Hello,

We supply kits to school robotics leagues and need a competition robot for next season: a driven, wheeled robot that takes a foam ring from a chute, carries it across the hall and shoots it into a goal. Many teams can't design their own, so this has to work as delivered. We expect to sell 800 a year.

The ring is 356 mm outside, 254 mm inside, 51 mm thick and weighs 235 g. It slides out of a wall chute about 900 mm above the floor, so no part of the robot may stand higher than 850 mm. The goal is an opening in a wall, from 2.0 to 2.4 m up. A step at its foot stops the robot's bumper 0.9 m short of the wall, and all shots are taken from there.

A match lasts 150 s on flat carpet. We want at least 3.5 m/s on the straight, and the robot must turn on the spot. Robots ram each other and the walls at full speed. League rules limit the outline of the frame, without bumper, to 3,048 mm all round. The padded bumper is 127 mm high, goes all the way round, stays below 190 mm from the floor and comes off for inspection. Power is one 12 V battery behind one 120 A breaker (1,440 W).

Two students lift it onto a table, so keep it under 50 kg ready to run. They must be able to change the battery from above with one spanner.

We'd like to sell it complete, electrics included, for about $4,000. Our own shop does sheet metal and light machining. It has no welding bay, and we only pay for a mould if it makes at least 1,500 parts a year.

Regards,
Purchasing, robot kits

## Design

**What the field asks for**

The drive works for the whole 150 s. The launcher works only while the robot is parked, so the two need not share the 120 A.

The hardest blow is a ram. From 4.1 m/s, with 63.5 mm of padding fully used, the mean deceleration is 4.1² / (2 × 0.0635) = 132 m/s², about 13 g. On 40.8 kg that is 5.4 kN. Real foam won't crush to nothing, and a lightly loaded drive runs nearer 5 m/s, so this is a lower bound.

**One fixed slope, and why 56 degrees**

All shots come from one spot, so the launcher doesn't need to tilt. A tilting one would add a drive, a sensor and moving leads, which would all add to the price. The ring comes in over the top of the slope, rests low down and leaves the way it came.

The ring leaves about 0.71 m up and 1.1 m from the wall. At 45 degrees it would reach at most 0.71 + 1.1 = 1.8 m, under the goal at any speed. At 65 degrees it needs about 6 m/s, and each 1 m/s of error moves the hit by about 300 mm. At 56 degrees and 10 m/s the ring's centre arrives at about 2.15 m, and the same error moves it only 40 mm.

Two inclined rails and two uprights of 25.4 mm square aluminium tube form a triangle with the chassis. The deck is 3 mm polycarbonate under the rails, and a clear cover stands on spacers above them. That leaves a channel 54 mm high for a 51 mm ring. The deck's top end curves down by 15 degrees as a loading mouth.

**Two wheels against a plain guide**

Wheels on both sides of the ring would push it straight, but feeding and launching would then need four motors, or belts between the wheels. I use two wheels in line on one side and a fixed guide on the other. The ring then rolls, and its centre moves at half the rim speed. A 101.6 mm wheel directly on a 5,310 rpm motor has a rim speed of 28 m/s, so a ring that doesn't slip can reach 14 m/s at most, against the 10 m/s wanted. No gearing is needed.

The gap from tread to guide is 254 mm, so the ring is squeezed by about 100 mm. The lower wheel feeds and the upper one launches. Both can run backwards to draw a ring in.

The price of saving two motors is aim. I estimate that the ring springs away from the guide by about 16 degrees toward the wheels, or 0.57 m sideways over a 2 m flight. The driver must park that far to one side.

**Six wheels, with the middle pair lower**

The corner axles are 590 mm apart and the track is 556 mm. With four corner wheels and a grip of 1, turning on the spot would need up to 400 N × 0.295 m = 118 N m. The drive gives only 51 N m continuously. I add a centre pair and set it 3.56 mm lower. Most of the weight then sits on the turning axis, and the robot rocks 0.7 degrees onto its front or rear wheels.

The centre wheel is driven, and two 15 mm toothed belts take its motion to the ends. Chain would need a tensioner and oil. These belts run at fixed centres of 295 mm.

**Two brushed motors a side**

The price points to plain brushed 12 V motors, and one type serves all six places. At 27 A each turns at about 4,320 rpm. A ratio of 8.46 and 152.4 mm wheels make that 4.1 m/s.

In one stage, a 14-tooth pinion would need a gear about 148 mm across, which would all but touch the floor. Two stages, 14 to 50 and 19 to 45 teeth, fit a small housing on the inner side plate.

Each side gives 7.0 N m at 27 A a motor and 16.6 N m at 60 A. The peak is 435 N at the floor for both sides, about the robot's weight, so with a grip of 1 the wheels slip before the motors stall. The most loaded tooth, on the 19-tooth gear, carries 7.3 N m / 11.9 mm = 615 N. With 10 mm of face that is about 160 MPa at the root, which suits hardened 42CrMo4. The flanks see about 950 MPa, so they need surface hardening, which the model doesn't call for yet.

**A frame that takes the blow**

Each side has two 3 mm aluminium plates 85.7 mm apart, with wheels and belts between them, and bent end plates join the sides. The bumper is 18 mm plywood with two rows of foam under cloth. It lies about 1.2 mm off the frame, while its bracket holes leave 2 mm round their studs. A ram therefore closes the gap and loads the frame, not the studs.

The axle bolts clamp plates, spacers, inner rings and a distance tube together. At 20 N m that is 20 / (0.2 × 0.0095) = 10.5 kN, and none of it passes through the balls.

**What 800 a year pays for**

Every moulded part is used at least twice in a robot, so each mould makes 1,600 or more a year. Wheel cores, pulley halves, treads and gearbox housings qualify. One pulley half is used 16 times. Moulded parts get about 1 degree of draft, and their bearing seats are bored afterwards.

Single parts such as deck, cover and motor plate are routed or laser-cut. Tubes are sawn and drilled in a jig, then joined by flat gussets with rivets and bolts, so nothing is welded. Gears are hobbed, and hubs and shafts are turned.

**Current and leads**

Driving takes 4 × 27 = 108 A, under the breaker's 120 A. Over a whole match that is 4.5 Ah from an 18 Ah battery. The controllers allow short peaks of 60 A for a drive motor and 80 A for a launcher motor, then fall back to 27 A. Six 40 A branches feed six controllers on a plywood panel low in the chassis. The launcher's leads run down the uprights, tied to them, and end in keyed plugs.

**Building it and keeping it running**

Gearboxes are built on the inner plates first, then cross rods and end plates join the two sides. Wheels and belts slide on together from a jig before the outer plates close the bays. The launcher drops in as one unit, followed by panel, battery holder and bumper.

For a new battery, students part one plug, undo three equal nuts on the strap and lift. The bumper comes off upward after eight nuts.

**Against the brief**

- Frame outline: met, 2 × (820.7 + 685.8) = 3,013 mm.
- Height: met, about 772 mm at the deck's lip.
- Mass: met by estimate, 40.8 kg; to be weighed.
- Bumper: met standing level, 127 mm boards, with the top at 184 mm. At the raised end when the robot rocks, it reaches 184.4 + 462 × sin 0.69° = 189.96 mm with its cloth. That leaves nothing for tolerances, so the boards must sit lower on their brackets.
- Speed: met at a full 12 V, with 4.1 m/s. At 27 A a motor, 3.5 m/s still takes 10.6 V at the motors. Whether they get that isn't shown; the drop in battery and leads at 108 A has to be worked out.
- Turning on the spot: to be tested on carpet.
- 12 V and 120 A: met for driving. Four drive motors at their limit draw 240 A for 2 s, and that the breaker holds is to be tested. Driving and shooting together would take 162 A, so the robot controller's program must keep both launcher motors off while any drive motor is powered. That costs a short wait for the wheels to spin up after parking. The rule is still to be written and tested, so please don't release the robot to schools before that.
- Match length: to be tested. It takes 4.5 of 18 Ah, but a lead-acid battery gives far less than its rating at 108 A.
- Loading: to be tested. The mouth lies about 110 mm behind the bumper's face, and the ring must bridge that.
- Goal: to be tested, with the sideways error above. Tilted at 56 degrees the ring is about 300 mm high, so at 10 m/s its lower edge only just clears the sill at 2.0 m; a faster shot clears it by more. A very limp ring may not feed.
- Ramming: to be tested. In a hard sideways shove I estimate 53 MPa where the wheel's spoke ribs blend into their bosses, against polycarbonate's 60 MPa. That is the thinnest margin I have found. Repeated shoves tire polycarbonate well below 60 MPa, so the ribs must become thicker, and the frame's stress under the 5.4 kN ram is still to be calculated.
- Battery change: met. The spare part is a battery with its leads and half of the plug already fitted, because the screws at its terminals also need a hexagon key.
- Moulds and welding: met from 750 robots a year (2 × 750 = 1,500 parts a mould); nothing is welded.
- Price: not costed; parts and labour must be added up against the $4,000 before release. One motor type, a fixed launcher, no sensors and no moulds for single parts serve it.

design.py (build123d, millimetres) builds the pieces and their assembly, and ends with product, the parts list, where each made piece names the folder of its shop programs. Its other words: bodies: what moves as one, the first standing still; joins: how the copies of a body hold; joints: a tree, each at 0 in the pose drawn; couples: gears, screws, belts and cables; rolls: how it runs on the floor; cables: drawn only; order: each copy with the way it comes from, and how far; show: about six seconds of the product at work; along: threaded on before the wire is fixed; bends: pressed aside as the other moves; yearly: how many are made in a year; spec: the ratings, loads, sizes and flows of such a product; drives: what moves each axis; tools: tool points with their payload. Part 1 of 4:

FILE: design.py
"""Competition robot: a six-wheel skid-steer chassis in a bumper, with a fixed, inclined launcher for a foam ring."""
import math
from collections import defaultdict
from functools import cache

from build123d import *


IN = 25.4
SHEET = 3
BEND_R = 3
BEND_OUT = BEND_R + SHEET
LEAD_IN = 0.3  # chamfer of bores and seats
LOW, FLIP = (Align.CENTER, Align.CENTER, Align.MIN), Rot(180, 0, 0)

# Fasteners: unified threads, as (major diameter, pitch)
NO_6, NO_8, NO_10, NO_10_FORMING = (3.505, IN / 32), (4.166, IN / 15), (4.826, IN / 32), (4.826, IN / 24)
QUARTER, THREE_EIGHTHS = (IN / 4, IN / 20), (3 / 8 * IN, IN / 16)
HOLE_6, HOLE_8, HOLE_10, HOLE_QUARTER, HOLE_AXLE = 3.8, 4.5, 5.1, 6.6, 9.7
NUT_10, NUT_6, NUT_QUARTER, NUT_AXLE = (3 / 8 * IN, 5.9), (5 / 16 * IN, 4.4), (7 / 16 * IN, 8), (9 / 16 * IN, 11.5)  # across flats, height
WOOD_PILOT, WOOD_SCREW_L = 2.8, 5 / 8 * IN
RIVET_D, WASHER_T = 4.8, 1.6
CLINCH_HOLE, CLINCH_L, CLINCH_HEAD = 4.8, 5 / 8 * IN, (7.6, 1)  # self-clinching 10-32 stud

# Chassis
FRAME_L, FRAME_W, FRAME_H = 32.31 * IN, 27 * IN, 3.375 * IN
Z_TOP = 133  # top of the side plates
NEST_PLAY = 0.6  # of the side plates in the end plates, and of the launcher between the inner plates; the bolts draw it up
END_Z = Z_TOP + SHEET - FRAME_H  # underside of the end plates
Z_BOTTOM = END_Z + SHEET + NEST_PLAY
LAUNCHER_W = 18.25 * IN
INNER_W = LAUNCHER_W + NEST_PLAY  # between the inner plates
BAY = 3.375 * IN  # between inner and outer plate
PLATE_L = 808
WHEEL_R, CENTRE_DROP = 3 * IN, 0.14 * IN
PLATE_UP, PLATE_DOWN = Z_TOP - WHEEL_R, Z_BOTTOM - WHEEL_R  # side plates' edges from the centre axle
END_FLANGE_TOP, END_FLANGE_BOTTOM = 54, 35
INNER_FLANGE = IN
OUTER_FLANGE = (FRAME_W - INNER_W) / 2 - SHEET - BAY
GRID = IN / 2  # pitch of the end plates' holes
END_HOLES_Y = [(k - 26.5) * GRID for k in range(54)]
END_ROWS_X = (15.5 * IN, 14.5 * IN)
OUTER_ROW_Y, INNER_TOP_Y, INNER_BOTTOM_Y = END_HOLES_Y[-1], END_HOLES_Y[-8], END_HOLES_Y[-10]
FLANGE_HOLES_X = [(k - 15.5) * IN for k in range(32)]
ROW_UP, ROW_MID, ROW_DOWN = 44.5, 19, -6.3  # rows of web holes, from the centre axle
STANDOFF_AT = [(-7 * IN, ROW_MID), (-3.5 * IN, ROW_DOWN), (3.5 * IN, ROW_DOWN), (7 * IN, ROW_MID)]
CROSS_ROD_AT = [(-8 * IN, ROW_DOWN), (8 * IN, ROW_DOWN)]
TAB_TOP, TAB_BOTTOM, TAB_HALF, TAB_TIP, RELIEF = 80, -39, 60, 42, 4  # the inner plate's tabs, which close the gearbox
ROD_AF, ROD_BORE, ROD_FLUTE_R, ROD_FLUTE_DEPTH = IN / 2, 5.5, 3, 1.4

# Belts: HTD 5M, 15 wide
BELT_PITCH, BELT_TEETH, BELT_W, BELT_BACK, BELT_LAND, BELT_TOOTH = 5, 160, 15, 1.2, 0.57, 1.9
PULLEY_TEETH = 42
PULLEY_PITCH_R = PULLEY_TEETH * BELT_PITCH / (2 * math.pi)
BELT_CENTRES = (BELT_TEETH - PULLEY_TEETH) * BELT_PITCH / 2
BELT_TILT = math.asin(CENTRE_DROP / BELT_CENTRES)
AXLE_X = BELT_CENTRES * math.cos(BELT_TILT)

# Ball bearings, as (bore, outside, width); inch series R6, R8 and 1614
R6, R8, B1614 = (3 / 8 * IN, 7 / 8 * IN, 9 / 32 * IN), (IN / 2, 9 / 8 * IN, 5 / 16 * IN), (3 / 8 * IN, 9 / 8 * IN, 3 / 8 * IN)
BEARING_FLANGE, BEARING_LIP = 1.57, 1.25
METAL_PRESS, PLASTIC_PRESS = 0.02, 0.08  # all seats are bored; shoulders, flanges or spacers also trap each bearing

# Wheels, pulleys and hubs share a 1.125 in bore and six holes on 1.875 in
HUB_BORE, BOLT_CIRCLE_R, HUB_FLANGE_D = 9 / 8 * IN, 15 / 16 * IN, 2.25 * IN
KEY_HUB_PILOT, HUB_PILOT = 28.45, 28.3  # the wheel's spigot and the hex hub enter bearing seats, which are tighter
HUB_SEAT = HUB_BORE - PLASTIC_PRESS
SHORT_SPACER, LONG_SPACER, HEX_SPACER = 0.28 * IN, 0.85 * IN, 0.57 * IN
AXLE_SPACER_D, HEX_SPACER_FLANGE_D = 15, 27
WHEEL_HUB = BAY / 2 - LONG_SPACER  # half the width over the wheel's bosses
PULLEY_HUB = (LONG_SPACER - SHORT_SPACER) / 2  # one pulley half at its hub
WHEEL_SPIGOT = 2 * PULLEY_HUB - B1614[2]
BEARING_FLOAT = 0.3  # the far bearing stops on the distance tube, this far short of its pocket's floor
DISTANCE_L = 2 * WHEEL_HUB + WHEEL_SPIGOT - B1614[2]  # between an end wheel's inner rings
DISTANCE_BORE, DISTANCE_COLLAR, SPACER_LEAD_IN = 9.9, (24.6, 4), 0.5  # the collar centres the tube for the axle
WHEEL_W, WHEEL_RIM_R, RIM_WALL, RIM_RIDGE, WEB = 24, 70.5, 3, 0.8, 3
WHEEL_TUBE_R, WHEEL_BORE_R, WHEEL_PILOT_HOLE, BOSS_R, RIB = 16.8, 12.6, 3.9, 4.9, 2.4
SPOKE_RIB, SPOKE_FLARE_R, SPOKE_SHOULDER_R = 3, 16, 28.4  # a spoke's rib flares into its boss, whose end stays inside the pulley's dish
SPOKE_ROOT, SPOKE_TIP, SPOKE_ROOT_R = 17, WHEEL_W / 2 - 1, 4  # half the rib's depth at the boss and at the rim, and its blend to the boss's end
SPOKE_FOOT_R = WEB / 4  # where ribs and bosses stand on the web
WINDOW_R = (37, 57)
TREAD_BLOCKS, TREAD_GROOVE_W, TREAD_GROOVE_DEPTH, TREAD_CROWN = 30, 4, 1.8, 0.8
PULLEY_W, PULLEY_FLANGE_R, PULLEY_FLANGE_T, PULLEY_DISH_R, PULLEY_WEB = 9.4, 36.5, 1.5, 29.2, 2.5
PULLEY_POCKET_R = (17, 28)
REGISTER_D, REGISTER_H, REGISTER_PLAY = 7.4, 1.5, 0.15  # a hollow dowel on each half enters the other
DRAFT, BORE_DRAFT = 1, 0.6
HEX_HUB_NOSE, HEX_HUB_FLANGE, HEX_HUB_BOSS, HEX_HUB_NOSE_D = 1.2, 2.4, 23.5, 19

# Motors: 2.5 in brushed, 8 mm shaft with a 2 mm key, 0.75 in pilot, two 10-32 holes on 2 in
MOTOR_D, MOTOR_L, MOTOR_BOSS, MOTOR_PILOT, MOTOR_SHAFT, MOTOR_SHAFT_L = 2.5 * IN, 106, 4, 0.75 * IN, 8, 35.7
MOTOR_SCREW_R, MOTOR_THREAD, MOTOR_COLLAR, MOTOR_LEADS = IN, 14, 1.9, [(22, -4), (22, 4)]
KEY, KEY_L, KEY_AT, KEY_SEAT, KEYWAY_TO, CLIP_T = 2, 10, 12.5, 2.8, 5, 0.5

# Gearbox: two spur stages, 8.46:1, both on 1.6 in centres; gears as (teeth, profile shift)
GEAR_CENTRES, PRESSURE_ANGLE, BACKLASH = 1.6 * IN, 14.5, 0.08
MODULE = 1.25
PINION, GEAR_50, GEAR_19, GEAR_45 = (14, 0.5), (50, 0.06), (19, 0.4), (45, 0.16)
RATIO = GEAR_50[0] / PINION[0] * GEAR_45[0] / GEAR_19[0]
MOTOR_X = 32.5
MOTOR_Y = GEAR_CENTRES - math.sqrt(GEAR_CENTRES**2 - MOTOR_X**2)
MOTOR_TURN = 70  # line of the motor's screws
HOUSING_H, HOUSING_WALL, HOUSING_FLOOR, SEAT_WALL, SEAT_H = 40, 3, 3.5, 2.6, 7
HOUSING_CORNERS = [(17, -32), (49, 12), (49, 43), (15, 75.5)]  # inside, at the floor
HOUSING_CORNER_R, SEAT_HOLE, HOUSING_SEAT = 12, 19, R6[1] - PLASTIC_PRESS
EARS_AT, EAR_R, EAR_H, EAR_FLOOR, NUT_POCKET = [(34, 71), (-34, 71), (-33, -29), (33, -29)], 7.8, 8.5, 3.5, 9.7
STUDS_AT, STUD_D, STUD_H, STUD_HOLE, STUD_SLOT, STUD_PAD_D = [(-55.5, 28), (55.5, 28)], 4.9, 2.8, 5, 6, 8.4  # one in a hole, one in a slot
CLUSTER_HEX, OUTPUT_HEX, HEX_PLAY, SHAFT_PLAY = 3 / 8 * IN, IN / 2, 0.11, 0.03
PINION_HUB, PINION_FACE, PINION_HUB_D = 5.9, 12.5, 14
GEAR_50_BLANK, GEAR_19_BLANK, GEAR_45_BLANK = (10, 1.4, 16), (12, 1.1, 16), (10, 1.65, 20)  # face, hub each side, hub diameter
SHAFT_START, SHAFT_JOURNAL, CLUSTER_HEX_L, OUTPUT_HEX_L = HOUSING_FLOOR - HOUSING_H, 7.25, 27.3, 115.7
CLIP_GROOVE_AT, CLIP_GROOVE_D, CLIP_GROOVE_W, E_CLIP_T, OUTER_JOURNAL = 19.95, 10, 1.3, 1.2, 8.5  # DIN 6799 10
ENCODER_HOLE, ENCODER_DEPTH = 6.4, 10  # takes a 1/4 in encoder pin

# Launcher: s runs up the slope from the top of the chassis, t across toward the wheels, n off the rails' top face
INCLINE, FOOT_X, DECK_HEIGHT = 56, 106.5, 30.96 * IN
COS, SIN = math.cos(math.radians(INCLINE)), math.sin(math.radians(INCLINE))
TUBE, TUBE_WALL = IN, 3.2
RAIL_T = (LAUNCHER_W - TUBE) / 2
UPRIGHT_X = FOOT_X - 18.09 * IN + TUBE / 2
UPRIGHT_FOOT = Z_BOTTOM + BEND_OUT - math.sqrt(BEND_R**2 - (BEND_R - NEST_PLAY / 2) ** 2)  # the uprights stop in the inner plates' lower bends
UPRIGHT_Z, UPRIGHT_BOLTS_Z, CROSS_Z, TIE_HOLE_Z = (round(UPRIGHT_FOOT, 1), 707), (80, 118), 441, 695
RAIL_S, RAIL_BOLTS_S, STOP_S = (-44, 692), (-33, -8), 146
CROSS_L = LAUNCHER_W - 2 * TUBE
TEE_BAR, TEE_ARM = [k * IN for k in range(-2, 3)], [IN, 2 * IN]
GUSSET_Z, GUSSET_EDGE = (650, 701.5), IN / 4
GUSSET_RIVETS_Z = [657 + k * GRID for k in range(4)]
GUSSET_RIVETS_S = [642 + k * GRID for k in range(4)]  # the last stays empty: a deck bolt crosses it
DECK_S = (STOP_S - TUBE / 2, (DECK_HEIGHT - Z_TOP + TUBE * COS) / SIN)
DECK_BOLTS_S, PLATE_BOLTS_S, DECK_TIES_S, PANEL_R = (388, 679), (437, 546), (755, 768), 6
LIP_BEND = 685, 250, -15  # start, radius, degrees: beyond its last bolts the deck curves down from its flat height, as a mouth for loading
COVER_L, COVER_BOLTS_S, COVER_SPACER, SHORT_COVER_SPACER, SPACER_D = 17 * IN, (220, 220 + 16 * IN), 1.125 * IN, IN, IN / 2
GUIDE_T, GUIDE_S, GUIDE_BOLTS_S, STRIP_RIVETS_S = -7 * IN, (218, 702), (236, 654), (256, 472, 688)
STRIP_S, STRIP_H, STRIP_HOLE_S = (198, 198 + 22 * IN), 2 * IN, 742
FLARE_BEND = GUIDE_S[1], 50, 20  # beyond its tube the strip turns aside: it leads a ring in, and lets a shot one go sooner
SHOOTER_S, SHOOTER_T, SHOOTER_R, SHOOTER_W, SHOOTER_RIM_R, SHOOTER_HUB = (481, 611), 143, 2 * IN, IN, 46, 5
PLATE_S, PLATE_T, WHEEL_ROOM, NOTCH_T, NOTCH_PLAY = (425, 667), 178, 54, 105, 1
MOTOR_PLATE_S, MOTOR_PLATE_T, MOTOR_PLATE_R, MOTOR_LIFT = (429, 663), (111, 205), 45, 5  # its edge between the launcher plates
PLATE_SPACERS_AT, PLATE_SPACER = [(437, 190), (546, 185), (655, 190)], TUBE - MOTOR_LIFT - SHEET
KEY_HUB_NOSE, KEY_HUB_FLANGE, KEY_HUB_BOSS, KEY_HUB_NOSE_D = 7, 6, 11.5, 16
SHOOTER_MOTOR_TURN = 60
RING_R, RING_TUBE_R, RING_GRIP, RING_BLEND, RING_TRAVEL = 6 * IN, IN, 2, 45, 680
GUIDE_FACE = GUIDE_T + TUBE / 2 + SHEET
RING_S, RING_T = STOP_S + TUBE / 2 + RING_R + RING_TUBE_R, GUIDE_FACE + RING_R + RING_TUBE_R  # against the stop and the guide
TIE_W, TIE_T, WIRE_TIES_Z, CROSS_TIE_Y = 3.6, 1.1, (517, 330), 40

# Battery and its holder
BATTERY, BATTERY_X, TERMINAL_AT, TERMINAL_H = (76.2, 181, 167), 274, (11, 74), 15
TRAY_X, TRAY_W, TRAY_SCREWS_Y = (252, 404), 178, [END_HOLES_Y[k] for k in (21, 25, 28, 32)]
HOLDER_X, HOLDER_W, HOLDER_SCREWS_Y, BATTERY_PLAY = (250, 384), 229, [END_HOLES_Y[k] for k in (18, 23, 30, 35)], 1.5
HOLDER_POSTS_AT = [(262, -44.5), (262, 44.5)]
POST_W, POST_TOP, PLUG_SCREWS_Z = 35, 188, (160, 179)
STRAP_T, STRAP_W, STRAP_FOOT_W, STRAP_SCREW_X, STRAP_BOLTS_Y = 1.5, 25, 56, 261, [END_HOLES_Y[k] for k in (25, 28)]
STRAP_PAD, PAD_SQUEEZED = (60, STRAP_W, 6.4), 4.5  # foam tape that presses the battery down
PLUG, PLUG_NOSE, PLUG_Z, PLUG_POLES, PLUG_CONTACT = (16, 36, 32), 16, 153, 8, (4, 10)

# Electronics, on a plywood panel under the inner plates
PANEL_T, PANEL_X, PANEL_SCREWS_X, PANEL_NOTCH = 12, (-368, 320), (-9.5 * IN, -5.5 * IN, 5.5 * IN, 9.5 * IN), (50, 148)  # the notches let a gearbox draw inward
UNIT_FOOT = 7  # what a unit's screws pass through
HUB_AT, HUB_HOLES = (138, -22, 90), [(x, y) for x in (-106, 106) for y in (-48, 48)]  # x, y, turn
CHANNELS_X, CHANNEL_Z, HUB_INLET_Z = [22 + (k - 4.5) * 16 for k in range(10)], 18, 22
DRIVER_AT = [(-108, -49.5, 0), (-108, -16.5, 0), (-108, 16.5, 0), (-108, 49.5, 0), (-150, -135, 90), (-150, 135, -90)]
DRIVER, DRIVER_HOLES, DRIVER_CHANNELS = (94, 30, 24), [(-IN, 0), (IN, 0)], (1, 3, 6, 8, 0, 9)
SOCKET_X, SOCKET, LEAD_PLUG = 39, (8, 18, 8), (10, 21, 14)
SUPPLY_KEY, MOTOR_KEY, SOCKET_KEY = 3, -3, (1.5, 2)  # where the key stands in each socket, so that no plug fits the other or turned round
COMPUTER_AT, COMPUTER, COMPUTER_HOLES = (-290, 55, 0), (146, 143, 28), [(x, y) for x in (-66, 66) for y in (-64, 64)]
RADIO_AT, RADIO, RADIO_HOLES = (-295, -135, 0), (100, 70, 25), [(-57, 0), (57, 0)]
RADIO_SUPPLY_AT, RADIO_SUPPLY, RADIO_SUPPLY_HOLES = (-290, -52, 0), (72, 33, 22), [(-43, 0), (43, 0)]
LAMP_AT, LAMP_HOLES = (-100, -150, 90), [(-28, 0), (28, 0)]
BREAKER_AT, BREAKER, BREAKER_HOLES, BREAKER_STUDS = (280, -157, 0), (49, 74, 24), [(-17, -44), (17, 44)], [(-10, -18), (-10, 18)]
LUG_T, LUG_L, LUG_BARREL, CONTACT_PRESS = 2, 32, 11, 0.04
BOOT_WALL, BOOT_GRIP = 1.5, 0.3  # rubber covers of the live terminals

# Bumper
BOARD_T, BOARD_H, BOARD_Z, BOARD_EDGE_R, REBATE = 18, 5 * IN, 57, 2, 6
BOARD_X, BOARD_Y = 412, 344.5  # the boards' inner faces; 1.2 lies between their cloth and the frame
FOAM_D, FOAM_WALL = 2.5 * IN, 22
CLOTH, FLAP_TOP, FLAP_BOTTOM = 0.4, 100, 25  # how far the cloth laps down and up the inside
SEAM_TAPE = IN  # lies inside each corner's seam, and both panels are stitched to it
ANGLE, ANGLE_T, ANGLE_L, ANGLE_SCREWS, ANGLE_SCREW_OUT, SINK_D = 40, 3, 120, (-40, 0, 40), 25, 8.2
STAPLES_V, SIDE_STAPLES, END_STAPLES = (14, 38), (-340, -170, 0, 170, 340), (-270, -90, 90, 270)
BRACKET_T, BRACKET_W, BRACKET_H, BRACKET_FOOT, BRACKET_TIP, BRACKET_Y = 2, 4.5 * IN, 45, 31, 10, 9 * IN
BRACKET_BOLTS, BRACKET_SCREWS, BRACKET_SCREW_H = (-1.75 * IN, 1.75 * IN), (-32, 0, 32), 26
BRACKET_HOLE, BRACKET_HEAD_ROOM = 9, 13  # the feet float 2 on their studs, so a blow drives the boards onto the frame; they clear a corner screw
BUMPER_STUDS_Y = [side * BRACKET_Y + y for side in (-1, 1) for y in BRACKET_BOLTS]


def outline(*corners):
    """A face through corners (x, y) or (x, y, radius), facing +z."""
    if sum(a[0] * b[1] - b[0] * a[1] for a, b in zip(corners, corners[1:] + corners[:1])) < 0:
        corners = corners[::-1]
    with BuildSketch() as face:
        Polygon(*[c[:2] for c in corners], align=None)
        for x, y, radius in [c for c in corners if len(c) > 2]:
            fillet(face.vertices().sort_by_distance((x, y, 0))[0], radius)
    return face.sketch


def box_outline(x0, x1, y0, y1, radius):
    return outline((x0, y0, radius), (x1, y0, radius), (x1, y1, radius), (x0, y1, radius))


def pierced(face, holes):
    """The face with round holes (x, y, diameter)."""
    with BuildSketch() as blank:
        add(face)
        for d in sorted({h[2] for h in holes}):
            with Locations(*[h[:2] for h in holes if h[2] == d]):
                Circle(d / 2, mode=Mode.SUBTRACT)
    return blank.sketch


def bent(line, t):
    """The section of sheet t thick along its middle line; a bend is (x, y, inner radius)."""
    points = [Vector(*p[:2]) for p in line]
    normals = [Vector(0, 0, 1).cross(b - a).normalized() for a, b in zip(points, points[1:])]
    sides = {1: [], -1: []}
    for corner, point, before, after in zip(line, points, normals[:1] + normals, normals + normals[-1:]):
        for side, edge in sides.items():
            at = point + (before + after) * (side * t / 2 / (1 + before.dot(after)))
            edge.append((at.X, at.Y, *[r + t * (side * before.cross(after).Z < 0) for r in corner[2:]]))
    return outline(*sides[1], *sides[-1][::-1])


def both_ways(points):
    """The points and their mirror images across x = 0."""
    return list(points) + [(-p[0], *p[1:]) for p in points[::-1] if p[0]]


def polar(r, degrees):
    return r * math.cos(math.radians(degrees)), r * math.sin(math.radians(degrees))


def hexagon(across_flats):
    return outline(*[polar(across_flats / math.sqrt(3), 60 * k) for k in range(6)])


def all_round(tooth, count):
    """The face inside a polar pattern of one tooth's outline."""
    face = Face(Wire([edge for k in range(count) for edge in tooth.rotate(Axis.Z, 360 * k / count).edges()]))
    return face if face.normal_at().Z > 0 else -face


def solid_of(profile):
    """The section of a turned piece, closed along its axis."""
    return Plane.XZ * outline((0, profile[0][1]), *profile, (0, profile[-1][1]))


def lean(height, degrees=DRAFT):
    return height * math.tan(math.radians(degrees))


def on_slope(s, n):
    """x and z of a point of the launcher."""
    return FOOT_X - s * COS + n * SIN, Z_TOP + s * SIN + n * COS


BOLT_CIRCLE = [polar(BOLT_CIRCLE_R, 60 * k) for k in range(6)]

# ---------------------------------------------------------------- chassis

END_TOP_ROWS = [FRAME_L / 2 - x for x in END_ROWS_X]
END_STUDS = [(y, END_TOP_ROWS[0]) for y in BUMPER_STUDS_Y]
END_TOP_HOLES = [(y, depth) for depth in END_TOP_ROWS for y in END_HOLES_Y if all(math.dist((y, depth), stud) > 1 for stud in END_STUDS)]
WEB_HOLES = both_ways(
    [(k * 2 * IN, ROW_UP, HOLE_10) for k in range(2, 8)]
    + [(k * 2 * IN, ROW_DOWN, HOLE_10) for k in (3, 5, 6, 7)]
    + [(x, y, HOLE_QUARTER) for x, y in STANDOFF_AT + CROSS_ROD_AT + [(7 * IN, ROW_UP), (7 * IN, ROW_DOWN)] if x > 0]
    + [(AXLE_X, CENTRE_DROP, HOLE_AXLE), (223, 1, HOLE_AXLE), (194, 1.5, HOLE_AXLE), (163, 1.5, HOLE_AXLE), (108, 0, HOLE_AXLE)]
    + [(AXLE_X + BOLT_CIRCLE_R, CENTRE_DROP, 7), (AXLE_X - BOLT_CIRCLE_R, CENTRE_DROP, 7), (258, ROW_MID + 1, R8[1]), (218, ROW_MID + 1, R6[1])]
    + [(277, 37, 3.6), (269, 36, 3.6), (241, 8.5, 3.6), (241, 0.5, HOLE_10), (289, 45, 3.6), (289, -7, 3.6), (166, 45, 3.6), (166, -7.5, 3.6)]
)
FOOT_BOLTS_AT = [(UPRIGHT_X, z - WHEEL_R) for z in UPRIGHT_BOLTS_Z] + [(x, z - WHEEL_R) for x, z in (on_slope(s, -TUBE / 2) for s in RAIL_BOLTS_S)]
INNER_HOLES = [h for h in WEB_HOLES if abs(h[0]) != 4 * IN] + both_ways([(x, y, HOLE_10) for x, y in FOOT_BOLTS_AT]) + [(x, y, HOLE_10) for x, y in EARS_AT]
INNER_SEATS, INNER_DOWEL = [(0, 0, R8[1] - METAL_PRESS), (0, GEAR_CENTRES, R6[1] - METAL_PRESS)], (*STUDS_AT[0], STUD_HOLE)
OUTER_HOLES = WEB_HOLES + both_ways([(0, ROW_UP, HOLE_10), (2 * IN, ROW_UP, HOLE_10), (2 * IN, ROW_DOWN, HOLE_10), (39, 28, HOLE_10), (39, 2, HOLE_10), (26, 0, 3.6), (20, 5, 3.6), (25, 37, 3.6)])
OUTER_SLOTS, OUTER_SLOT = [(35, 41, -40), (-35, 41, 40)], (15, HOLE_10)
OUTER_SEAT = (0, 0, R8[1] - METAL_PRESS)
INNER_FLANGE_HOLES_X = [x for x in FLANGE_HOLES_X if abs(x) > TAB_HALF + 2 * RELIEF]
INNER_TOP_HOLE, INNER_BOTTOM_HOLE = INNER_TOP_Y - INNER_W / 2, INNER_BOTTOM_Y - INNER_W / 2
OUTER_FLANGE_HOLE = OUTER_ROW_Y - FRAME_W / 2 + OUTER_FLANGE


def channel(up, down, reach_up, reach_down):
    """The section of a plate whose web lies on z = 0, with a flange at each edge."""
    top, bottom, web = up - SHEET / 2, down + SHEET / 2, SHEET / 2
    return Plane.YZ * bent([(top, reach_up), (top, web, BEND_R), (bottom, web, BEND_R), (bottom, reach_down)], SHEET)


def flange_holes(y, places, d=HOLE_10):
    """Screw holes at (x, z) through the flange whose upper face lies at y."""
    with BuildSketch(Plane.XZ.offset(-y)) as holes:
        with Locations(*places):
            Circle(d / 2)
    return holes.sketch


@cache
def make_end_plate():
    with BuildPart() as plate:
        extrude(channel(FRAME_H / 2, -FRAME_H / 2, END_FLANGE_TOP, END_FLANGE_BOTTOM), FRAME_W / 2, both=True)
        extrude(flange_holes(FRAME_H / 2, END_TOP_HOLES), SHEET, mode=Mode.SUBTRACT)
        extrude(flange_holes(FRAME_H / 2, END_STUDS, CLINCH_HOLE), SHEET, mode=Mode.SUBTRACT)
        extrude(flange_holes(SHEET - FRAME_H / 2, [(x, END_TOP_ROWS[0]) for x in END_HOLES_Y]), SHEET, mode=Mode.SUBTRACT)
    return plate.part


def inner_web(up, down):
    """The inner plate's web, its long edges at up and down; a relief parts each flange from the gearbox tabs."""
    root_up, root_down, gap = PLATE_UP - BEND_OUT - 2, PLATE_DOWN + BEND_OUT + 2, TAB_HALF + RELIEF
    return outline(*both_ways([
        (TAB_TIP, TAB_BOTTOM, 5), (TAB_HALF, PLATE_DOWN, 5), (TAB_HALF, root_down, 1.5), (gap, root_down, 1.5), (gap, down), (PLATE_L / 2, down),
        (PLATE_L / 2, up), (gap, up), (gap, root_up, 1.5), (TAB_HALF, root_up, 1.5), (TAB_HALF, PLATE_UP), (TAB_TIP + 8, PLATE_UP + 2, 8), (TAB_TIP, TAB_TOP, 4)]))


def stud_slot():
    with BuildSketch() as slot:
        with Locations(STUDS_AT[1]):
            SlotOverall(STUD_SLOT, STUD_HOLE + 0.1)
    return slot.sketch


@cache
def make_inner_plate():
    with BuildPart() as plate:
        extrude(channel(PLATE_UP, PLATE_DOWN, INNER_FLANGE, SHEET - INNER_FLANGE), PLATE_L / 2, both=True)
        Box(2 * (TAB_HALF + RELIEF), 2 * FRAME_H, 2 * FRAME_H, mode=Mode.SUBTRACT)
        extrude(inner_web(PLATE_UP - BEND_OUT, PLATE_DOWN + BEND_OUT), SHEET)
        with BuildSketch():
            add(stud_slot())
            for x, y, d in INNER_HOLES + INNER_SEATS + [INNER_DOWEL]:
                with Locations((x, y)):
                    Circle(d / 2)
        extrude(amount=SHEET, mode=Mode.SUBTRACT)
        for x, y, d in INNER_SEATS + [INNER_DOWEL]:
            with Locations((x, y)):
                Cone(d / 2 + LEAD_IN, d / 2, LEAD_IN, align=LOW, mode=Mode.SUBTRACT)
        extrude(flange_holes(PLATE_UP, [(x, INNER_TOP_HOLE) for x in INNER_FLANGE_HOLES_X]), SHEET, mode=Mode.SUBTRACT)
        extrude(flange_holes(PLATE_DOWN + SHEET, [(x, INNER_BOTTOM_HOLE) for x in INNER_FLANGE_HOLES_X]), SHEET, mode=Mode.SUBTRACT)
    return plate.part


def outer_slots():
    with BuildSketch() as slots:
        for x, y, turn in OUTER_SLOTS:
            with Locations((x, y)):
                SlotOverall(*OUTER_SLOT, rotation=turn)
    return slots.sketch


@cache
def make_outer_plate():
    with BuildPart() as plate:
        extrude(channel(PLATE_UP, PLATE_DOWN, OUTER_FLANGE, OUTER_FLANGE), PLATE_L / 2, both=True)
        with BuildSketch():
            add(outer_slots())
            for x, y, d in OUTER_HOLES + [OUTER_SEAT]:
                with Locations((x, y)):
                    Circle(d / 2)
        extrude(amount=SHEET, mode=Mode.SUBTRACT)
        Cone(OUTER_SEAT[2] / 2 + LEAD_IN, OUTER_SEAT[2] / 2, LEAD_IN, align=LOW, mode=Mode.SUBTRACT)
        for y in (PLATE_UP, PLATE_DOWN + SHEET):
            extrude(flange_holes(y, [(x, OUTER_FLANGE_HOLE) for x in FLANGE_HOLES_X]), SHEET, mode=Mode.SUBTRACT)
    return plate.part


def rod_section():
    """Fluted 1/2 in hexagon, whose bore takes a 1/4-20 thread-forming screw."""
    with BuildSketch() as section:
        add(hexagon(ROD_AF))
        fillet(section.vertices(), 0.6)
        with PolarLocations(ROD_AF / 2 + ROD_FLUTE_R - ROD_FLUTE_DEPTH, 6, 30):
            Circle(ROD_FLUTE_R, mode=Mode.SUBTRACT)
        Circle(ROD_BORE / 2, mode=Mode.SUBTRACT)
    return section.sketch


@cache
def make_cross_rod():
    with BuildPart() as rod:
        extrude(rod_section(), INNER_W)
    return rod.part


@cache
def make_standoff():
    with BuildPart() as rod:
        extrude(rod_section(), BAY)
    return rod.part


# ---------------------------------------------------------------- wheels and pulleys


def rim_seat(r, width):
    """The outside of a wheel's rim, (r, z), with the ridge that keys the tread."""
    half = [(r + RIM_RIDGE, 0), (r + RIM_RIDGE - lean(1.5), 1.5), (r, 2.5), (r - lean(width / 2), width / 2)]
    return [(a, -z) for a, z in half[:0:-1]] + half


def rim_and_web(r, width, inner):
    edge, root = r - RIM_WALL + lean(width / 2), r - RIM_WALL
    return Plane.XZ * outline(*rim_seat(r, width), (edge, width / 2), (root, WEB / 2, 1), (inner, WEB / 2), (inner, -WEB / 2), (root, -WEB / 2, 1), (edge, -width / 2))


def spokes(start, end, count=6, thickness=RIB):
    with BuildSketch() as ribs:
        with PolarLocations((start + end) / 2, count):
            Rectangle(end - start, thickness)
    return ribs.sketch


def bosses(hole, height):
    """Six cored bosses on the bolt circle, drafted both ways from the middle: the solid bosses, and their pins."""
    with BuildPart() as solid:
        with PolarLocations(BOLT_CIRCLE_R, 6), Locations(Location(), FLIP):
            Cone(BOSS_R, BOSS_R - lean(height), height, align=LOW)
    with BuildPart() as pins:
        with PolarLocations(BOLT_CIRCLE_R, 6), Locations(Location(), FLIP):
            Cone(hole / 2, hole / 2 + lean(height, BORE_DRAFT), height, align=LOW)
    return solid.part, pins.part


POCKET_FLOOR = B1614[2] + BEARING_FLOAT - WHEEL_HUB


def wheel_bore():
    """Through the hub: a pocket for a 1614 bearing or the hex hub, then the drafted bore."""
    top, floor, seat = WHEEL_HUB + WHEEL_SPIGOT, POCKET_FLOOR, HUB_SEAT / 2
    return Plane.XZ * outline((0, -WHEEL_HUB), (seat + LEAD_IN, -WHEEL_HUB), (seat, LEAD_IN - WHEEL_HUB), (seat, floor), (WHEEL_BORE_R + lean(top - floor, BORE_DRAFT), floor), (WHEEL_BORE_R, top), (0, top))


def ribbed_bosses():
    """A drive wheel's screw bosses with the spokes' ribs, which grow deeper and wider toward them, where a push from the side bends them most."""
    end = WHEEL_RIM_R - RIM_WALL / 2
    half = [(0, WHEEL_HUB), (SPOKE_SHOULDER_R, WHEEL_HUB), (SPOKE_SHOULDER_R + lean(WHEEL_HUB - SPOKE_ROOT), SPOKE_ROOT, SPOKE_ROOT_R), (end, SPOKE_TIP)]
    with BuildPart() as ribs:
        with BuildSketch() as plan:
            add(spokes(BOLT_CIRCLE_R, end, thickness=SPOKE_RIB))
            with PolarLocations(BOLT_CIRCLE_R, 6):
                Circle(BOSS_R)
            fillet(plan.vertices().filter_by(lambda v: BOLT_CIRCLE_R < Vector(v).length < BOLT_CIRCLE_R + BOSS_R), SPOKE_FLARE_R)
        extrude(amount=WHEEL_HUB, both=True, taper=DRAFT)
        revolve(Plane.YZ * outline(*half, *[(r, -z, *blend) for r, z, *blend in half[::-1]]), Axis.Z, mode=Mode.INTERSECT)
    return ribs.part


@cache
def make_wheel_core():
    tube_end, top, spigot = WHEEL_TUBE_R - lean(WHEEL_HUB, BORE_DRAFT), WHEEL_HUB + WHEEL_SPIGOT, HUB_PILOT / 2 - lean(WHEEL_SPIGOT, BORE_DRAFT)
    ribbed, (_, pins) = ribbed_bosses(), bosses(WHEEL_PILOT_HOLE, WHEEL_HUB)
    with BuildPart() as core:
        revolve(rim_and_web(WHEEL_RIM_R, WHEEL_W, WHEEL_TUBE_R - 1), Axis.Z)
        with BuildSketch() as windows:
            Circle(WINDOW_R[1])
            Circle(WINDOW_R[0], mode=Mode.SUBTRACT)
            with PolarLocations(WINDOW_R[1] / 2 + 2, 6):
                Rectangle(WINDOW_R[1], 14, mode=Mode.SUBTRACT)
            fillet(windows.vertices(), 6)
        extrude(amount=WEB, both=True, mode=Mode.SUBTRACT)
        revolve(Plane.XZ * outline((0, -WHEEL_HUB), (tube_end, -WHEEL_HUB), (WHEEL_TUBE_R, 0), (tube_end, WHEEL_HUB), (HUB_PILOT / 2, WHEEL_HUB), (spigot, top - 0.4), (spigot - 0.4, top), (0, top)), Axis.Z)
        add(ribbed)
        extrude(spokes(WHEEL_TUBE_R - 2, BOLT_CIRCLE_R), WHEEL_HUB - 3, both=True, taper=DRAFT)
        web = core.faces().filter_by(Plane.XY).filter_by(lambda f: abs(f.center().Z) < WEB)
        fillet([edge for face in web for edge in face.outer_wire().edges()], SPOKE_FOOT_R)
        revolve(wheel_bore(), Axis.Z, mode=Mode.SUBTRACT)
        add(pins, mode=Mode.SUBTRACT)
    return core.part


@cache
def make_wheel_tread():
    edge = WHEEL_R - TREAD_CROWN
    with BuildPart() as tread:
        revolve(Plane.XZ * outline(*rim_seat(WHEEL_RIM_R, WHEEL_W), (edge, WHEEL_W / 2, 0.8), (WHEEL_R, 0), (edge, -WHEEL_W / 2, 0.8)), Axis.Z)
        for way, stagger in ((1, 0), (-1, 180 / TREAD_BLOCKS)):
            with BuildSketch(Plane.XY.offset(way)):
                with PolarLocations(WHEEL_R, TREAD_BLOCKS, stagger):
                    Rectangle(2 * TREAD_GROOVE_DEPTH, TREAD_GROOVE_W)
            extrude(amount=way * WHEEL_W / 2, taper=-DRAFT, mode=Mode.SUBTRACT)
    return tread.part


def pulley_teeth(shrink):
    """HTD 5M grooves on 42 teeth, drawn in all round by shrink."""
    r, mouth, flank = PULLEY_PITCH_R - BELT_LAND - shrink, 1.9 + shrink, 1.5 + shrink
    at = lambda depth, along: polar(r - depth, math.degrees(along / PULLEY_PITCH_R))
    with BuildLine() as tooth:
        Line(at(0, -mouth), at(1.1, -flank))
        ThreePointArc(at(1.1, -flank), at(2.1, 0), at(1.1, flank))
        Polyline(at(1.1, flank), at(0, mouth), at(0, BELT_PITCH - mouth))
    return all_round(tooth.wire(), PULLEY_TEETH)


def pulley_dish():
    """The recess on the flange side, which takes the wheel's bosses, the screw heads or the hub's flange."""
    return Plane.XZ * outline((0, PULLEY_HUB), (PULLEY_DISH_R, PULLEY_HUB), (PULLEY_DISH_R + 0.1, PULLEY_W), (0, PULLEY_W))


@cache
def make_pulley_half():
    toothed, deep, (inner, outer) = PULLEY_W - PULLEY_FLANGE_T, PULLEY_HUB - PULLEY_WEB, PULLEY_POCKET_R
    seat = HUB_SEAT / 2
    with BuildPart() as half:
        loft([pulley_teeth(lean(toothed, 0.7)), Plane.XY.offset(toothed) * pulley_teeth(0)], ruled=True)
        with BuildSketch(Plane.XY.offset(toothed)):
            Circle(PULLEY_FLANGE_R)
        extrude(amount=PULLEY_FLANGE_T)
        revolve(pulley_dish(), Axis.Z, mode=Mode.SUBTRACT)
        revolve(Plane.XZ * outline((inner, 0), (outer, 0), (outer - lean(deep), deep), (inner + lean(deep), deep)), Axis.Z, mode=Mode.SUBTRACT)
        with PolarLocations(BOLT_CIRCLE_R, 6):
            Cone(BOSS_R, BOSS_R + lean(deep), deep, align=LOW)
        extrude(Plane.XY.offset(deep) * spokes(inner - 1, BOLT_CIRCLE_R), -deep, taper=DRAFT)
        revolve(solid_of([(seat + LEAD_IN, 0), (seat, LEAD_IN), (seat, PULLEY_HUB - LEAD_IN), (seat + LEAD_IN, PULLEY_HUB)]), Axis.Z, mode=Mode.SUBTRACT)
        with Locations((*BOLT_CIRCLE[1], -REGISTER_H)):
            Cylinder(REGISTER_D / 2, REGISTER_H, align=LOW)
        chamfer(half.edges().group_by(Axis.Z)[0], LEAD_IN)
        with Locations(BOLT_CIRCLE[-1]):
            Cylinder((REGISTER_D + REGISTER_PLAY) / 2, REGISTER_H + LEAD_IN, align=LOW, mode=Mode.SUBTRACT)
        with Locations((0, 0, -REGISTER_H)), PolarLocations(BOLT_CIRCLE_R, 6):
            Cone(HOLE_10 / 2 + lean(PULLEY_HUB + REGISTER_H), HOLE_10 / 2, PULLEY_HUB + REGISTER_H, align=LOW, mode=Mode.SUBTRACT)
    return half.part


def hub_profile(nose_d, nose, flange, pilot_d, boss):
    """(r, z) of a flanged hub, from its nose to the end of its pilot."""
    rim, pilot, back, end = HUB_FLANGE_D / 2, pilot_d / 2, nose + flange, nose + flange + boss
    return [(nose_d / 2 - 0.3, 0), (nose_d / 2, 0.3), (nose_d / 2, nose), (rim - 0.3, nose), (rim, nose + 0.3), (rim, back - 0.3), (rim - 0.3, back), (pilot, back), (pilot, end - 0.8), (pilot - 0.8, end)]


HEX_HUB = hub_profile(HEX_HUB_NOSE_D, HEX_HUB_NOSE, HEX_HUB_FLANGE, HUB_PILOT, HEX_HUB_BOSS)


@cache
def make_hex_hub():
    with BuildPart() as hub:
        revolve(solid_of(HEX_HUB), Axis.Z)
        extrude(hexagon(OUTPUT_HEX), HEX_HUB[-1][1], mode=Mode.SUBTRACT)
        with PolarLocations(BOLT_CIRCLE_R, 6):
            Hole(HOLE_10 / 2)
    return hub.part


def sleeve_profile(length, collar=None):
    """(r, z) of a sleeve on a dead axle; a collar (diameter, width) stands at its middle."""
    r, waist = AXLE_SPACER_D / 2, []
    if collar:
        rim, low, high = collar[0] / 2, (length - collar[1]) / 2, (length + collar[1]) / 2
        waist = [(r, low), (rim - LEAD_IN, low), (rim, low + LEAD_IN), (rim, high - LEAD_IN), (rim - LEAD_IN, high), (r, high)]
    return [(r - LEAD_IN, 0), (r, LEAD_IN), *waist, (r, length - LEAD_IN), (r - LEAD_IN, length)]


def axle_sleeve(profile, bore):
    with BuildPart() as sleeve:
        revolve(solid_of(profile), Axis.Z)
        Hole(bore / 2)
        chamfer(sleeve.edges().filter_by(GeomType.CIRCLE).group_by(SortBy.RADIUS)[0], SPACER_LEAD_IN)
    return sleeve.part


@cache
def make_short_spacer():
    return axle_sleeve(sleeve_profile(SHORT_SPACER), HOLE_AXLE)


@cache
def make_long_spacer():
    return axle_sleeve(sleeve_profile(LONG_SPACER), HOLE_AXLE)


@cache
def make_distance_tube():
    """Carries the axle nut's load from one inner ring to the other, past the balls."""
    return axle_sleeve(sleeve_profile(DISTANCE_L, DISTANCE_COLLAR), DISTANCE_BORE)


@cache
def make_hex_spacer():
    flange_r, body_r = HEX_SPACER_FLANGE_D / 2, HEX_HUB_NOSE_D / 2
    with BuildPart() as spacer:
        revolve(solid_of([(flange_r, 0), (flange_r, PULLEY_WEB), (body_r, PULLEY_WEB), (body_r - lean(HEX_SPACER), HEX_SPACER)]), Axis.Z)
        extrude(Plane.XY.offset(HEX_SPACER) * hexagon(OUTPUT_HEX + 0.2), -HEX_SPACER, taper=-BORE_DRAFT, mode=Mode.SUBTRACT)
    return spacer.part


# ---------------------------------------------------------------- gearbox


def gear_outline(teeth, shift):
    """Involute teeth, the first centred on +x."""
    alpha, pitch = math.radians(PRESSURE_ANGLE), MODULE * teeth / 2
    base, tip, root = pitch * math.cos(alpha), pitch + MODULE * (1 + shift), pitch - MODULE * (1.25 - shift)
    involute = lambda r: math.tan(a := math.acos(base / r)) - a
    half = lambda r: math.degrees((MODULE * (math.pi / 2 + 2 * shift * math.tan(alpha)) - BACKLASH) / (2 * pitch) + involute(pitch) - involute(max(r, base)))
    start = max(base, root + 0.3 * MODULE)
    radii = [start + (tip - start) * f for f in (0, 0.15, 0.4, 0.7, 1)]
    foot = half(start) + math.degrees(0.12 * MODULE / root)
    with BuildLine() as tooth:
        for side in (-1, 1):
            Spline(*[polar(r, side * half(r)) for r in radii])
            Line(polar(root, side * foot), polar(start, side * half(start)))
        Line(polar(tip, -half(tip)), polar(tip, half(tip)))
        Line(polar(root, foot), polar(root, 360 / teeth - foot))
    return all_round(tooth.wire(), teeth)


def tip_radius(teeth, shift):
    return MODULE * (teeth / 2 + 1 + shift)


def keyed_bore():
    """For the 8 mm motor shaft and its 2 x 2 key."""
    with BuildSketch() as bore:
        Circle(MOTOR_SHAFT / 2)
        Rectangle(KEYWAY_TO, KEY, align=(Align.MIN, Align.CENTER))
    return bore.sketch


@cache
def make_pinion():
    with BuildPart() as pinion:
        Cylinder(PINION_HUB_D / 2, PINION_HUB, align=LOW)
        extrude(Plane.XY.offset(PINION_HUB) * gear_outline(*PINION), PINION_FACE)
        extrude(keyed_bore(), PINION_HUB + PINION_FACE, mode=Mode.SUBTRACT)
    return pinion.part


def hex_gear(gear, blank, bore):
    face, hub, hub_d = blank
    with BuildPart() as wheel:
        Cylinder(hub_d / 2, face + 2 * hub, align=LOW)
        extrude(Plane.XY.offset(hub) * gear_outline(*gear), face)
        extrude(hexagon(bore), face + 2 * hub, mode=Mode.SUBTRACT)
    return wheel.part


@cache
def make_cluster_gear():
    return hex_gear(GEAR_50, GEAR_50_BLANK, CLUSTER_HEX)


@cache
def make_cluster_pinion():
    return hex_gear(GEAR_19, GEAR_19_BLANK, CLUSTER_HEX)


@cache
def make_output_gear():
    return hex_gear(GEAR_45, GEAR_45_BLANK, OUTPUT_HEX)


def shaft_profile(body_r, body_l, end_d, end_l):
    """(r, z) of a shaft as turned: an R6 journal, the stock of its hexagon, and the far journal."""
    near, far, shoulder, end = (R6[0] - SHAFT_PLAY) / 2, (end_d - SHAFT_PLAY) / 2, SHAFT_JOURNAL + body_l, SHAFT_JOURNAL + body_l + end_l
    return [(near - 0.5, 0), (near, 0.5), (near, SHAFT_JOURNAL), (body_r, SHAFT_JOURNAL), (body_r, shoulder), (far, shoulder), (far, end - 0.5), (far - 0.5, end)]


CLUSTER_SHAFT, OUTPUT_SHAFT = shaft_profile(6, CLUSTER_HEX_L, R6[0], SHAFT_JOURNAL), shaft_profile(7.5, OUTPUT_HEX_L, R8[0], OUTER_JOURNAL)


@cache
def make_cluster_shaft():
    with BuildPart() as shaft:
        revolve(solid_of(CLUSTER_SHAFT), Axis.Z)
        extrude(hexagon(CLUSTER_HEX - HEX_PLAY), CLUSTER_SHAFT[-1][1], mode=Mode.INTERSECT)
    return shaft.part


@cache
def make_output_shaft():
    with BuildPart() as shaft:
        revolve(solid_of(OUTPUT_SHAFT), Axis.Z)
        extrude(hexagon(OUTPUT_HEX - HEX_PLAY), OUTPUT_SHAFT[-1][1], mode=Mode.INTERSECT)
        with BuildSketch(Plane.XY.offset(CLIP_GROOVE_AT)):
            Circle(OUTPUT_HEX)
            Circle(CLIP_GROOVE_D / 2, mode=Mode.SUBTRACT)
        extrude(amount=CLIP_GROOVE_W, mode=Mode.SUBTRACT)
        Cylinder(ENCODER_HOLE / 2, 2 * ENCODER_DEPTH, mode=Mode.SUBTRACT)
    return shaft.part


MOTORS_AT = [(-MOTOR_X, MOTOR_Y, 180 - MOTOR_TURN), (MOTOR_X, MOTOR_Y, MOTOR_TURN)]
MOTOR_SCREWS_AT = [(x + dx, y + dy) for x, y, turn in MOTORS_AT for dx, dy in (polar(MOTOR_SCREW_R, turn), polar(-MOTOR_SCREW_R, turn))]
SHAFTS_AT = [(0, 0), (0, GEAR_CENTRES)]


def housing_outline(grow):
    with BuildSketch() as plan:
        add(outline(*[(x, y, HOUSING_CORNER_R) for x, y in both_ways(HOUSING_CORNERS)]))
        if grow:
            offset(amount=grow)
    return plan.sketch


def housing_room():
    with BuildPart() as room:
        loft([Plane.XY.offset(HOUSING_FLOOR) * housing_outline(0), Plane.XY.offset(HOUSING_H) * housing_outline(lean(HOUSING_H - HOUSING_FLOOR))], ruled=True)
    return room.part


@cache
def make_gearbox_housing():
    with BuildPart() as housing:
        loft([housing_outline(HOUSING_WALL), Plane.XY.offset(HOUSING_H) * housing_outline(HOUSING_WALL + lean(HOUSING_H))], ruled=True)
        with Locations(*[(x, y, HOUSING_H - EAR_H) for x, y in EARS_AT]):
            Cone(EAR_R - lean(EAR_H), EAR_R, EAR_H, align=LOW)
        with BuildSketch(Plane.XY.offset(HOUSING_H)):  # webs that tie ears and stud pads to the wall
            for x, y in EARS_AT + STUDS_AT:
                SlotCenterPoint((0.9 * x, 0.9 * y + 2), (x, y), 2 * EAR_R - 2 if (x, y) in EARS_AT else STUD_PAD_D)
        extrude(amount=-HOUSING_WALL)
        add(housing_room(), mode=Mode.SUBTRACT)
        with Locations(*[(x, y, HOUSING_H) for x, y in STUDS_AT]):
            Cylinder(STUD_D / 2, STUD_H, align=LOW)
        chamfer(housing.edges().group_by(Axis.Z)[-1], 0.5)
        with Locations(*[(x, y, HOUSING_FLOOR) for x, y in SHAFTS_AT]):
            Cone(R6[1] / 2 + SEAT_WALL + lean(SEAT_H), R6[1] / 2 + SEAT_WALL, SEAT_H, align=LOW)
            Cylinder(HOUSING_SEAT / 2, SEAT_H, align=LOW, mode=Mode.SUBTRACT)
        chamfer(housing.edges().filter_by(GeomType.CIRCLE).filter_by(lambda e: abs(e.center().Z - HOUSING_FLOOR - SEAT_H) < 0.01 and e.radius < R6[1] / 2), LEAD_IN)
        with BuildSketch():
            for places, d in ((SHAFTS_AT, SEAT_HOLE), ([m[:2] for m in MOTORS_AT], MOTOR_PILOT + 0.1), (MOTOR_SCREWS_AT, HOLE_10)):
                with Locations(*places):
                    Circle(d / 2)
        extrude(amount=HOUSING_FLOOR, mode=Mode.SUBTRACT)
        with Locations(*[(x, y, HOUSING_H - EAR_H) for x, y in EARS_AT]):
            Cylinder(HOLE_10 / 2, EAR_H, align=LOW, mode=Mode.SUBTRACT)
        for x, y in EARS_AT:
            extrude(Pos(x, y, HOUSING_H - EAR_FLOOR) * hexagon(NUT_POCKET), EAR_FLOOR - EAR_H, taper=-DRAFT, mode=Mode.SUBTRACT)
    return housing.part


# ---------------------------------------------------------------- launcher

# Holes of the tubes, by their distance from the first end: through the faces square to z, and through those square to y
UPRIGHT_L, RAIL_L, GUIDE_L = UPRIGHT_Z[1] - UPRIGHT_Z[0], RAIL_S[1] - RAIL_S[0], GUIDE_S[1] - GUIDE_S[0]
UPRIGHT_HOLES = [(z - UPRIGHT_Z[0], HOLE_10) for z in [CROSS_Z + k for k in TEE_BAR] + [TIE_HOLE_Z]], [(z - UPRIGHT_Z[0], HOLE_10) for z in [*UPRIGHT_BOLTS_Z, *GUSSET_RIVETS_Z]]
RAIL_HOLES = (
    [(s - RAIL_S[0], HOLE_10) for s in [*[STOP_S + k for k in TEE_BAR], *DECK_BOLTS_S, *PLATE_BOLTS_S]] + [(s - RAIL_S[0], HOLE_QUARTER) for s in COVER_BOLTS_S],
    [(s - RAIL_S[0], HOLE_10) for s in [*RAIL_BOLTS_S, *GUSSET_RIVETS_S[:-1]]],
)
CROSS_BOLTS_T = [side * (RAIL_T - k) for side in (-1, 1) for k in TEE_ARM] + [0]
CROSS_HOLES = [(CROSS_L / 2 + t, HOLE_10) for t in CROSS_BOLTS_T], []
GUIDE_HOLES = [(s - GUIDE_S[0], HOLE_10) for s in GUIDE_BOLTS_S], [(s - GUIDE_S[0], HOLE_10) for s in STRIP_RIVETS_S]


def tube_section():
    """Extruded 1 x 1 x 1/8 in tube, whose walls bear the through bolts."""
    with BuildSketch() as section:
        RectangleRounded(TUBE, TUBE, 0.5)
        RectangleRounded(TUBE - 2 * TUBE_WALL, TUBE - 2 * TUBE_WALL, 0.5, mode=Mode.SUBTRACT)
    return section.sketch


def drilled_tube(length, holes):
    with BuildPart() as tube:
        extrude(Plane.YZ * tube_section(), length)
        for plane, row in zip((Plane.XY, Plane.XZ), holes):
            for x, d in row:
                with Locations(plane * Pos(x, 0)):
                    Hole(d / 2)
    return tube.part


@cache
def make_upright():
    return drilled_tube(UPRIGHT_L, UPRIGHT_HOLES)


@cache
def make_inclined_rail():
    return drilled_tube(RAIL_L, RAIL_HOLES)

@cache
def make_cross_tube():
    return drilled_tube(CROSS_L, CROSS_HOLES)


@cache
def make_guide_tube():
    return drilled_tube(GUIDE_L, GUIDE_HOLES)


def flat_piece(blank, t=SHEET):
    with BuildPart() as piece:
        extrude(blank, t)
    return piece.part


TEE_HOLES = [(k, 0) for k in TEE_BAR] + [(0, k) for k in TEE_ARM]


def tee_gusset_blank():
    half, bar, arm = TUBE / 2, TEE_BAR[-1] + TUBE / 2, TEE_ARM[-1] + TUBE / 2
    return pierced(outline(*both_ways([(bar, -half, 2), (bar, half, 2), (half, half, TUBE), (half, arm, 2)])), [(x, y, HOLE_10) for x, y in TEE_HOLES])


@cache
def make_tee_gusset():
    return flat_piece(tee_gusset_blank())


GUSSET_HOLES = [(0, z - GUSSET_Z[0]) for z in GUSSET_RIVETS_Z] + [(x - UPRIGHT_X, z - GUSSET_Z[0]) for x, z in (on_slope(s, -TUBE / 2) for s in GUSSET_RIVETS_S)]


def top_gusset_blank():
    height, edge = GUSSET_Z[1] - GUSSET_Z[0], GUSSET_EDGE + 1
    slant = lambda z: FOOT_X - UPRIGHT_X + (edge - TUBE / 2 - (z - Z_TOP) * COS) / SIN
    return pierced(outline((-edge, 0, 6), (slant(GUSSET_Z[0]), 0, 6), (slant(GUSSET_Z[1]), height, 6), (-edge, height, 6)), [(x, y, HOLE_10) for x, y in GUSSET_HOLES])


@cache
def make_top_gusset():
    return flat_piece(top_gusset_blank())


COVER_HOLES = [(s, side * RAIL_T, HOLE_QUARTER) for s in COVER_BOLTS_S for side in (-1, 1)]
DECK_HOLES = (
    [(s, side * RAIL_T, HOLE_10) for side in (-1, 1) for s in [*[STOP_S + k for k in TEE_BAR if k >= 0], *DECK_BOLTS_S, *DECK_TIES_S]]
    + [(s, -RAIL_T, HOLE_10) for s in PLATE_BOLTS_S]
    + [(STOP_S, t, HOLE_10) for t in CROSS_BOLTS_T]
    + [(s, GUIDE_T, HOLE_10) for s in GUIDE_BOLTS_S]
    + COVER_HOLES[:-1]
)
STRIP_HOLES = [(s, TUBE / 2, HOLE_10) for s in STRIP_RIVETS_S] + [(STRIP_HOLE_S, STRIP_H / 2, HOLE_QUARTER)]
PLATE_HOLES = [(s, RAIL_T, HOLE_10) for s in PLATE_BOLTS_S] + [(s, t, HOLE_10) for s, t in PLATE_SPACERS_AT]
SHOOTER_SCREWS_AT = [(s + ds, SHOOTER_T + dt) for s in SHOOTER_S for ds, dt in (polar(MOTOR_SCREW_R, SHOOTER_MOTOR_TURN), polar(-MOTOR_SCREW_R, SHOOTER_MOTOR_TURN))]


def deck_blank():
    """The lower launcher plate lies flush in its notch, and the motors hang through it."""
    side, low, high, deep = LAUNCHER_W / 2, PLATE_S[0] - NOTCH_PLAY, PLATE_S[1] + NOTCH_PLAY, NOTCH_T
    notch = [(high, side, 2), (high, deep, PANEL_R), (low, deep, PANEL_R), (low, side, 2)]
    return pierced(outline((DECK_S[0], -side, 2), (DECK_S[1], -side, 2 * PANEL_R), (DECK_S[1], side, 2 * PANEL_R), *notch, (DECK_S[0], side, 2)), DECK_HOLES)


def hot_bend(start, radius, degrees):
    """A bend across x, toward +z if degrees is positive: its axis, where it ends in the flat, and the move of all beyond it."""
    end, z = start + math.radians(abs(degrees)) * (radius + SHEET / 2), SHEET + radius if degrees > 0 else -radius
    return Axis((start, 0, z), (0, -degrees, 0)), end, Pos(start, 0, z) * Rot(0, -degrees, 0) * Pos(-end, 0, -z)


def curved_panel(blank, bend):
    (start, _, degrees), (axis, end, move) = bend, hot_bend(*bend)
    bed, tip = split(blank, Plane.YZ.offset(start), Keep.BOTTOM), split(blank, Plane.YZ.offset(end), Keep.TOP)
    with BuildPart() as panel:
        extrude(bed, SHEET)
        revolve(panel.faces().sort_by(Axis.X)[-1], axis, abs(degrees))
        extrude(move * tip, SHEET)
    return panel.part


LIP = hot_bend(*LIP_BEND)[2]


@cache
def make_deck():
    return curved_panel(deck_blank(), LIP_BEND)


def cover_blank():
    middle = sum(COVER_BOLTS_S) / 2
    return pierced(box_outline(middle - COVER_L / 2, middle + COVER_L / 2, -LAUNCHER_W / 2, LAUNCHER_W / 2, PANEL_R), COVER_HOLES)


@cache
def make_cover():
    return flat_piece(cover_blank())


def guide_strip_blank():
    return pierced(outline((STRIP_S[0], 0, 2), (STRIP_S[1], 0, 2), (STRIP_S[1], STRIP_H, PANEL_R), (STRIP_S[0], STRIP_H, PANEL_R)), STRIP_HOLES)


@cache
def make_guide_strip():
    return curved_panel(guide_strip_blank(), FLARE_BEND)


def launcher_plate_blank():
    with BuildSketch() as plate:
        add(box_outline(*PLATE_S, PLATE_T, LAUNCHER_W / 2, PANEL_R))
        with Locations(*[(s, SHOOTER_T) for s in SHOOTER_S]):
            Circle(WHEEL_ROOM, mode=Mode.SUBTRACT)
        fillet(plate.vertices().filter_by(lambda v: v.Y < PLATE_T + 0.1 and PLATE_S[0] + 10 < v.X < PLATE_S[1] - 10), 3)
    return pierced(plate.sketch, PLATE_HOLES + COVER_HOLES[-1:])


@cache
def make_launcher_plate():
    return flat_piece(launcher_plate_blank())


def motor_plate_blank():
    (low, high), (inner, outer) = MOTOR_PLATE_S, MOTOR_PLATE_T
    motors = [(s, SHOOTER_T, MOTOR_PILOT + 0.25) for s in SHOOTER_S] + [(s, t, HOLE_10) for s, t in SHOOTER_SCREWS_AT + PLATE_SPACERS_AT]
    return pierced(outline((low, inner, MOTOR_PLATE_R), (high, inner, MOTOR_PLATE_R), (high, outer, PANEL_R), (low, outer, PANEL_R)), motors)


@cache
def make_motor_plate():
    return flat_piece(motor_plate_blank())


@cache
def make_launcher_core():
    bore, ring = HUB_BORE / 2, WHEEL_TUBE_R + 0.2
    solid, pins = bosses(HOLE_10, SHOOTER_HUB)
    with BuildPart() as core:
        revolve(rim_and_web(SHOOTER_RIM_R, SHOOTER_W, ring - 1), Axis.Z)
        revolve(Plane.XZ * outline((bore, 0), (bore + 0.1, SHOOTER_HUB), (ring - 0.1, SHOOTER_HUB), (ring, 0), (ring - 0.1, -SHOOTER_HUB), (bore + 0.1, -SHOOTER_HUB)), Axis.Z)
        add(solid)
        extrude(spokes(ring - 1, SHOOTER_RIM_R - 1.5), SHOOTER_HUB - 1, both=True, taper=DRAFT)
        add(pins, mode=Mode.SUBTRACT)
    return core.part


@cache
def make_launcher_tread():
    edge = SHOOTER_R - lean(SHOOTER_W / 2)
    with BuildPart() as tread:
        revolve(Plane.XZ * outline(*rim_seat(SHOOTER_RIM_R, SHOOTER_W), (edge, SHOOTER_W / 2, 1.5), (SHOOTER_R, 0), (edge, -SHOOTER_W / 2, 1.5)), Axis.Z)
    return tread.part


KEY_HUB = hub_profile(KEY_HUB_NOSE_D, KEY_HUB_NOSE, KEY_HUB_FLANGE, KEY_HUB_PILOT, KEY_HUB_BOSS)


@cache
def make_keyed_hub():
    with BuildPart() as hub:
        revolve(solid_of(KEY_HUB), Axis.Z)
        extrude(keyed_bore(), KEY_HUB[-1][1], mode=Mode.SUBTRACT)
        with PolarLocations(BOLT_CIRCLE_R, 6):
            Hole(NO_10[0] / 2)  # tapped 10-32
    return hub.part


# ---------------------------------------------------------------- battery holder and electronics panel

TRAY_Z, HOLDER_Z = END_Z - SHEET, Z_TOP + SHEET
BATTERY_Z = TRAY_Z + SHEET
POST_X = HOLDER_X[0] - BEND_OUT
HOLDER_HOLES = [(x, y, HOLE_QUARTER) for x, y in HOLDER_POSTS_AT] + [(END_ROWS_X[1], y, HOLE_10) for y in HOLDER_SCREWS_Y + STRAP_BOLTS_Y] + [(STRAP_SCREW_X, 0, HOLE_10)]
STRAP_FOOT_Z, STRAP_TOP_Z = HOLDER_Z + SHEET + NUT_10[1] + STRAP_T / 2, BATTERY_Z + BATTERY[2] + PAD_SQUEEZED + STRAP_T / 2
STRAP_FRONT, STRAP_REAR = BATTERY_X - BATTERY_PLAY - STRAP_T / 2, BATTERY_X + BATTERY[0] + BATTERY_PLAY + STRAP_T / 2
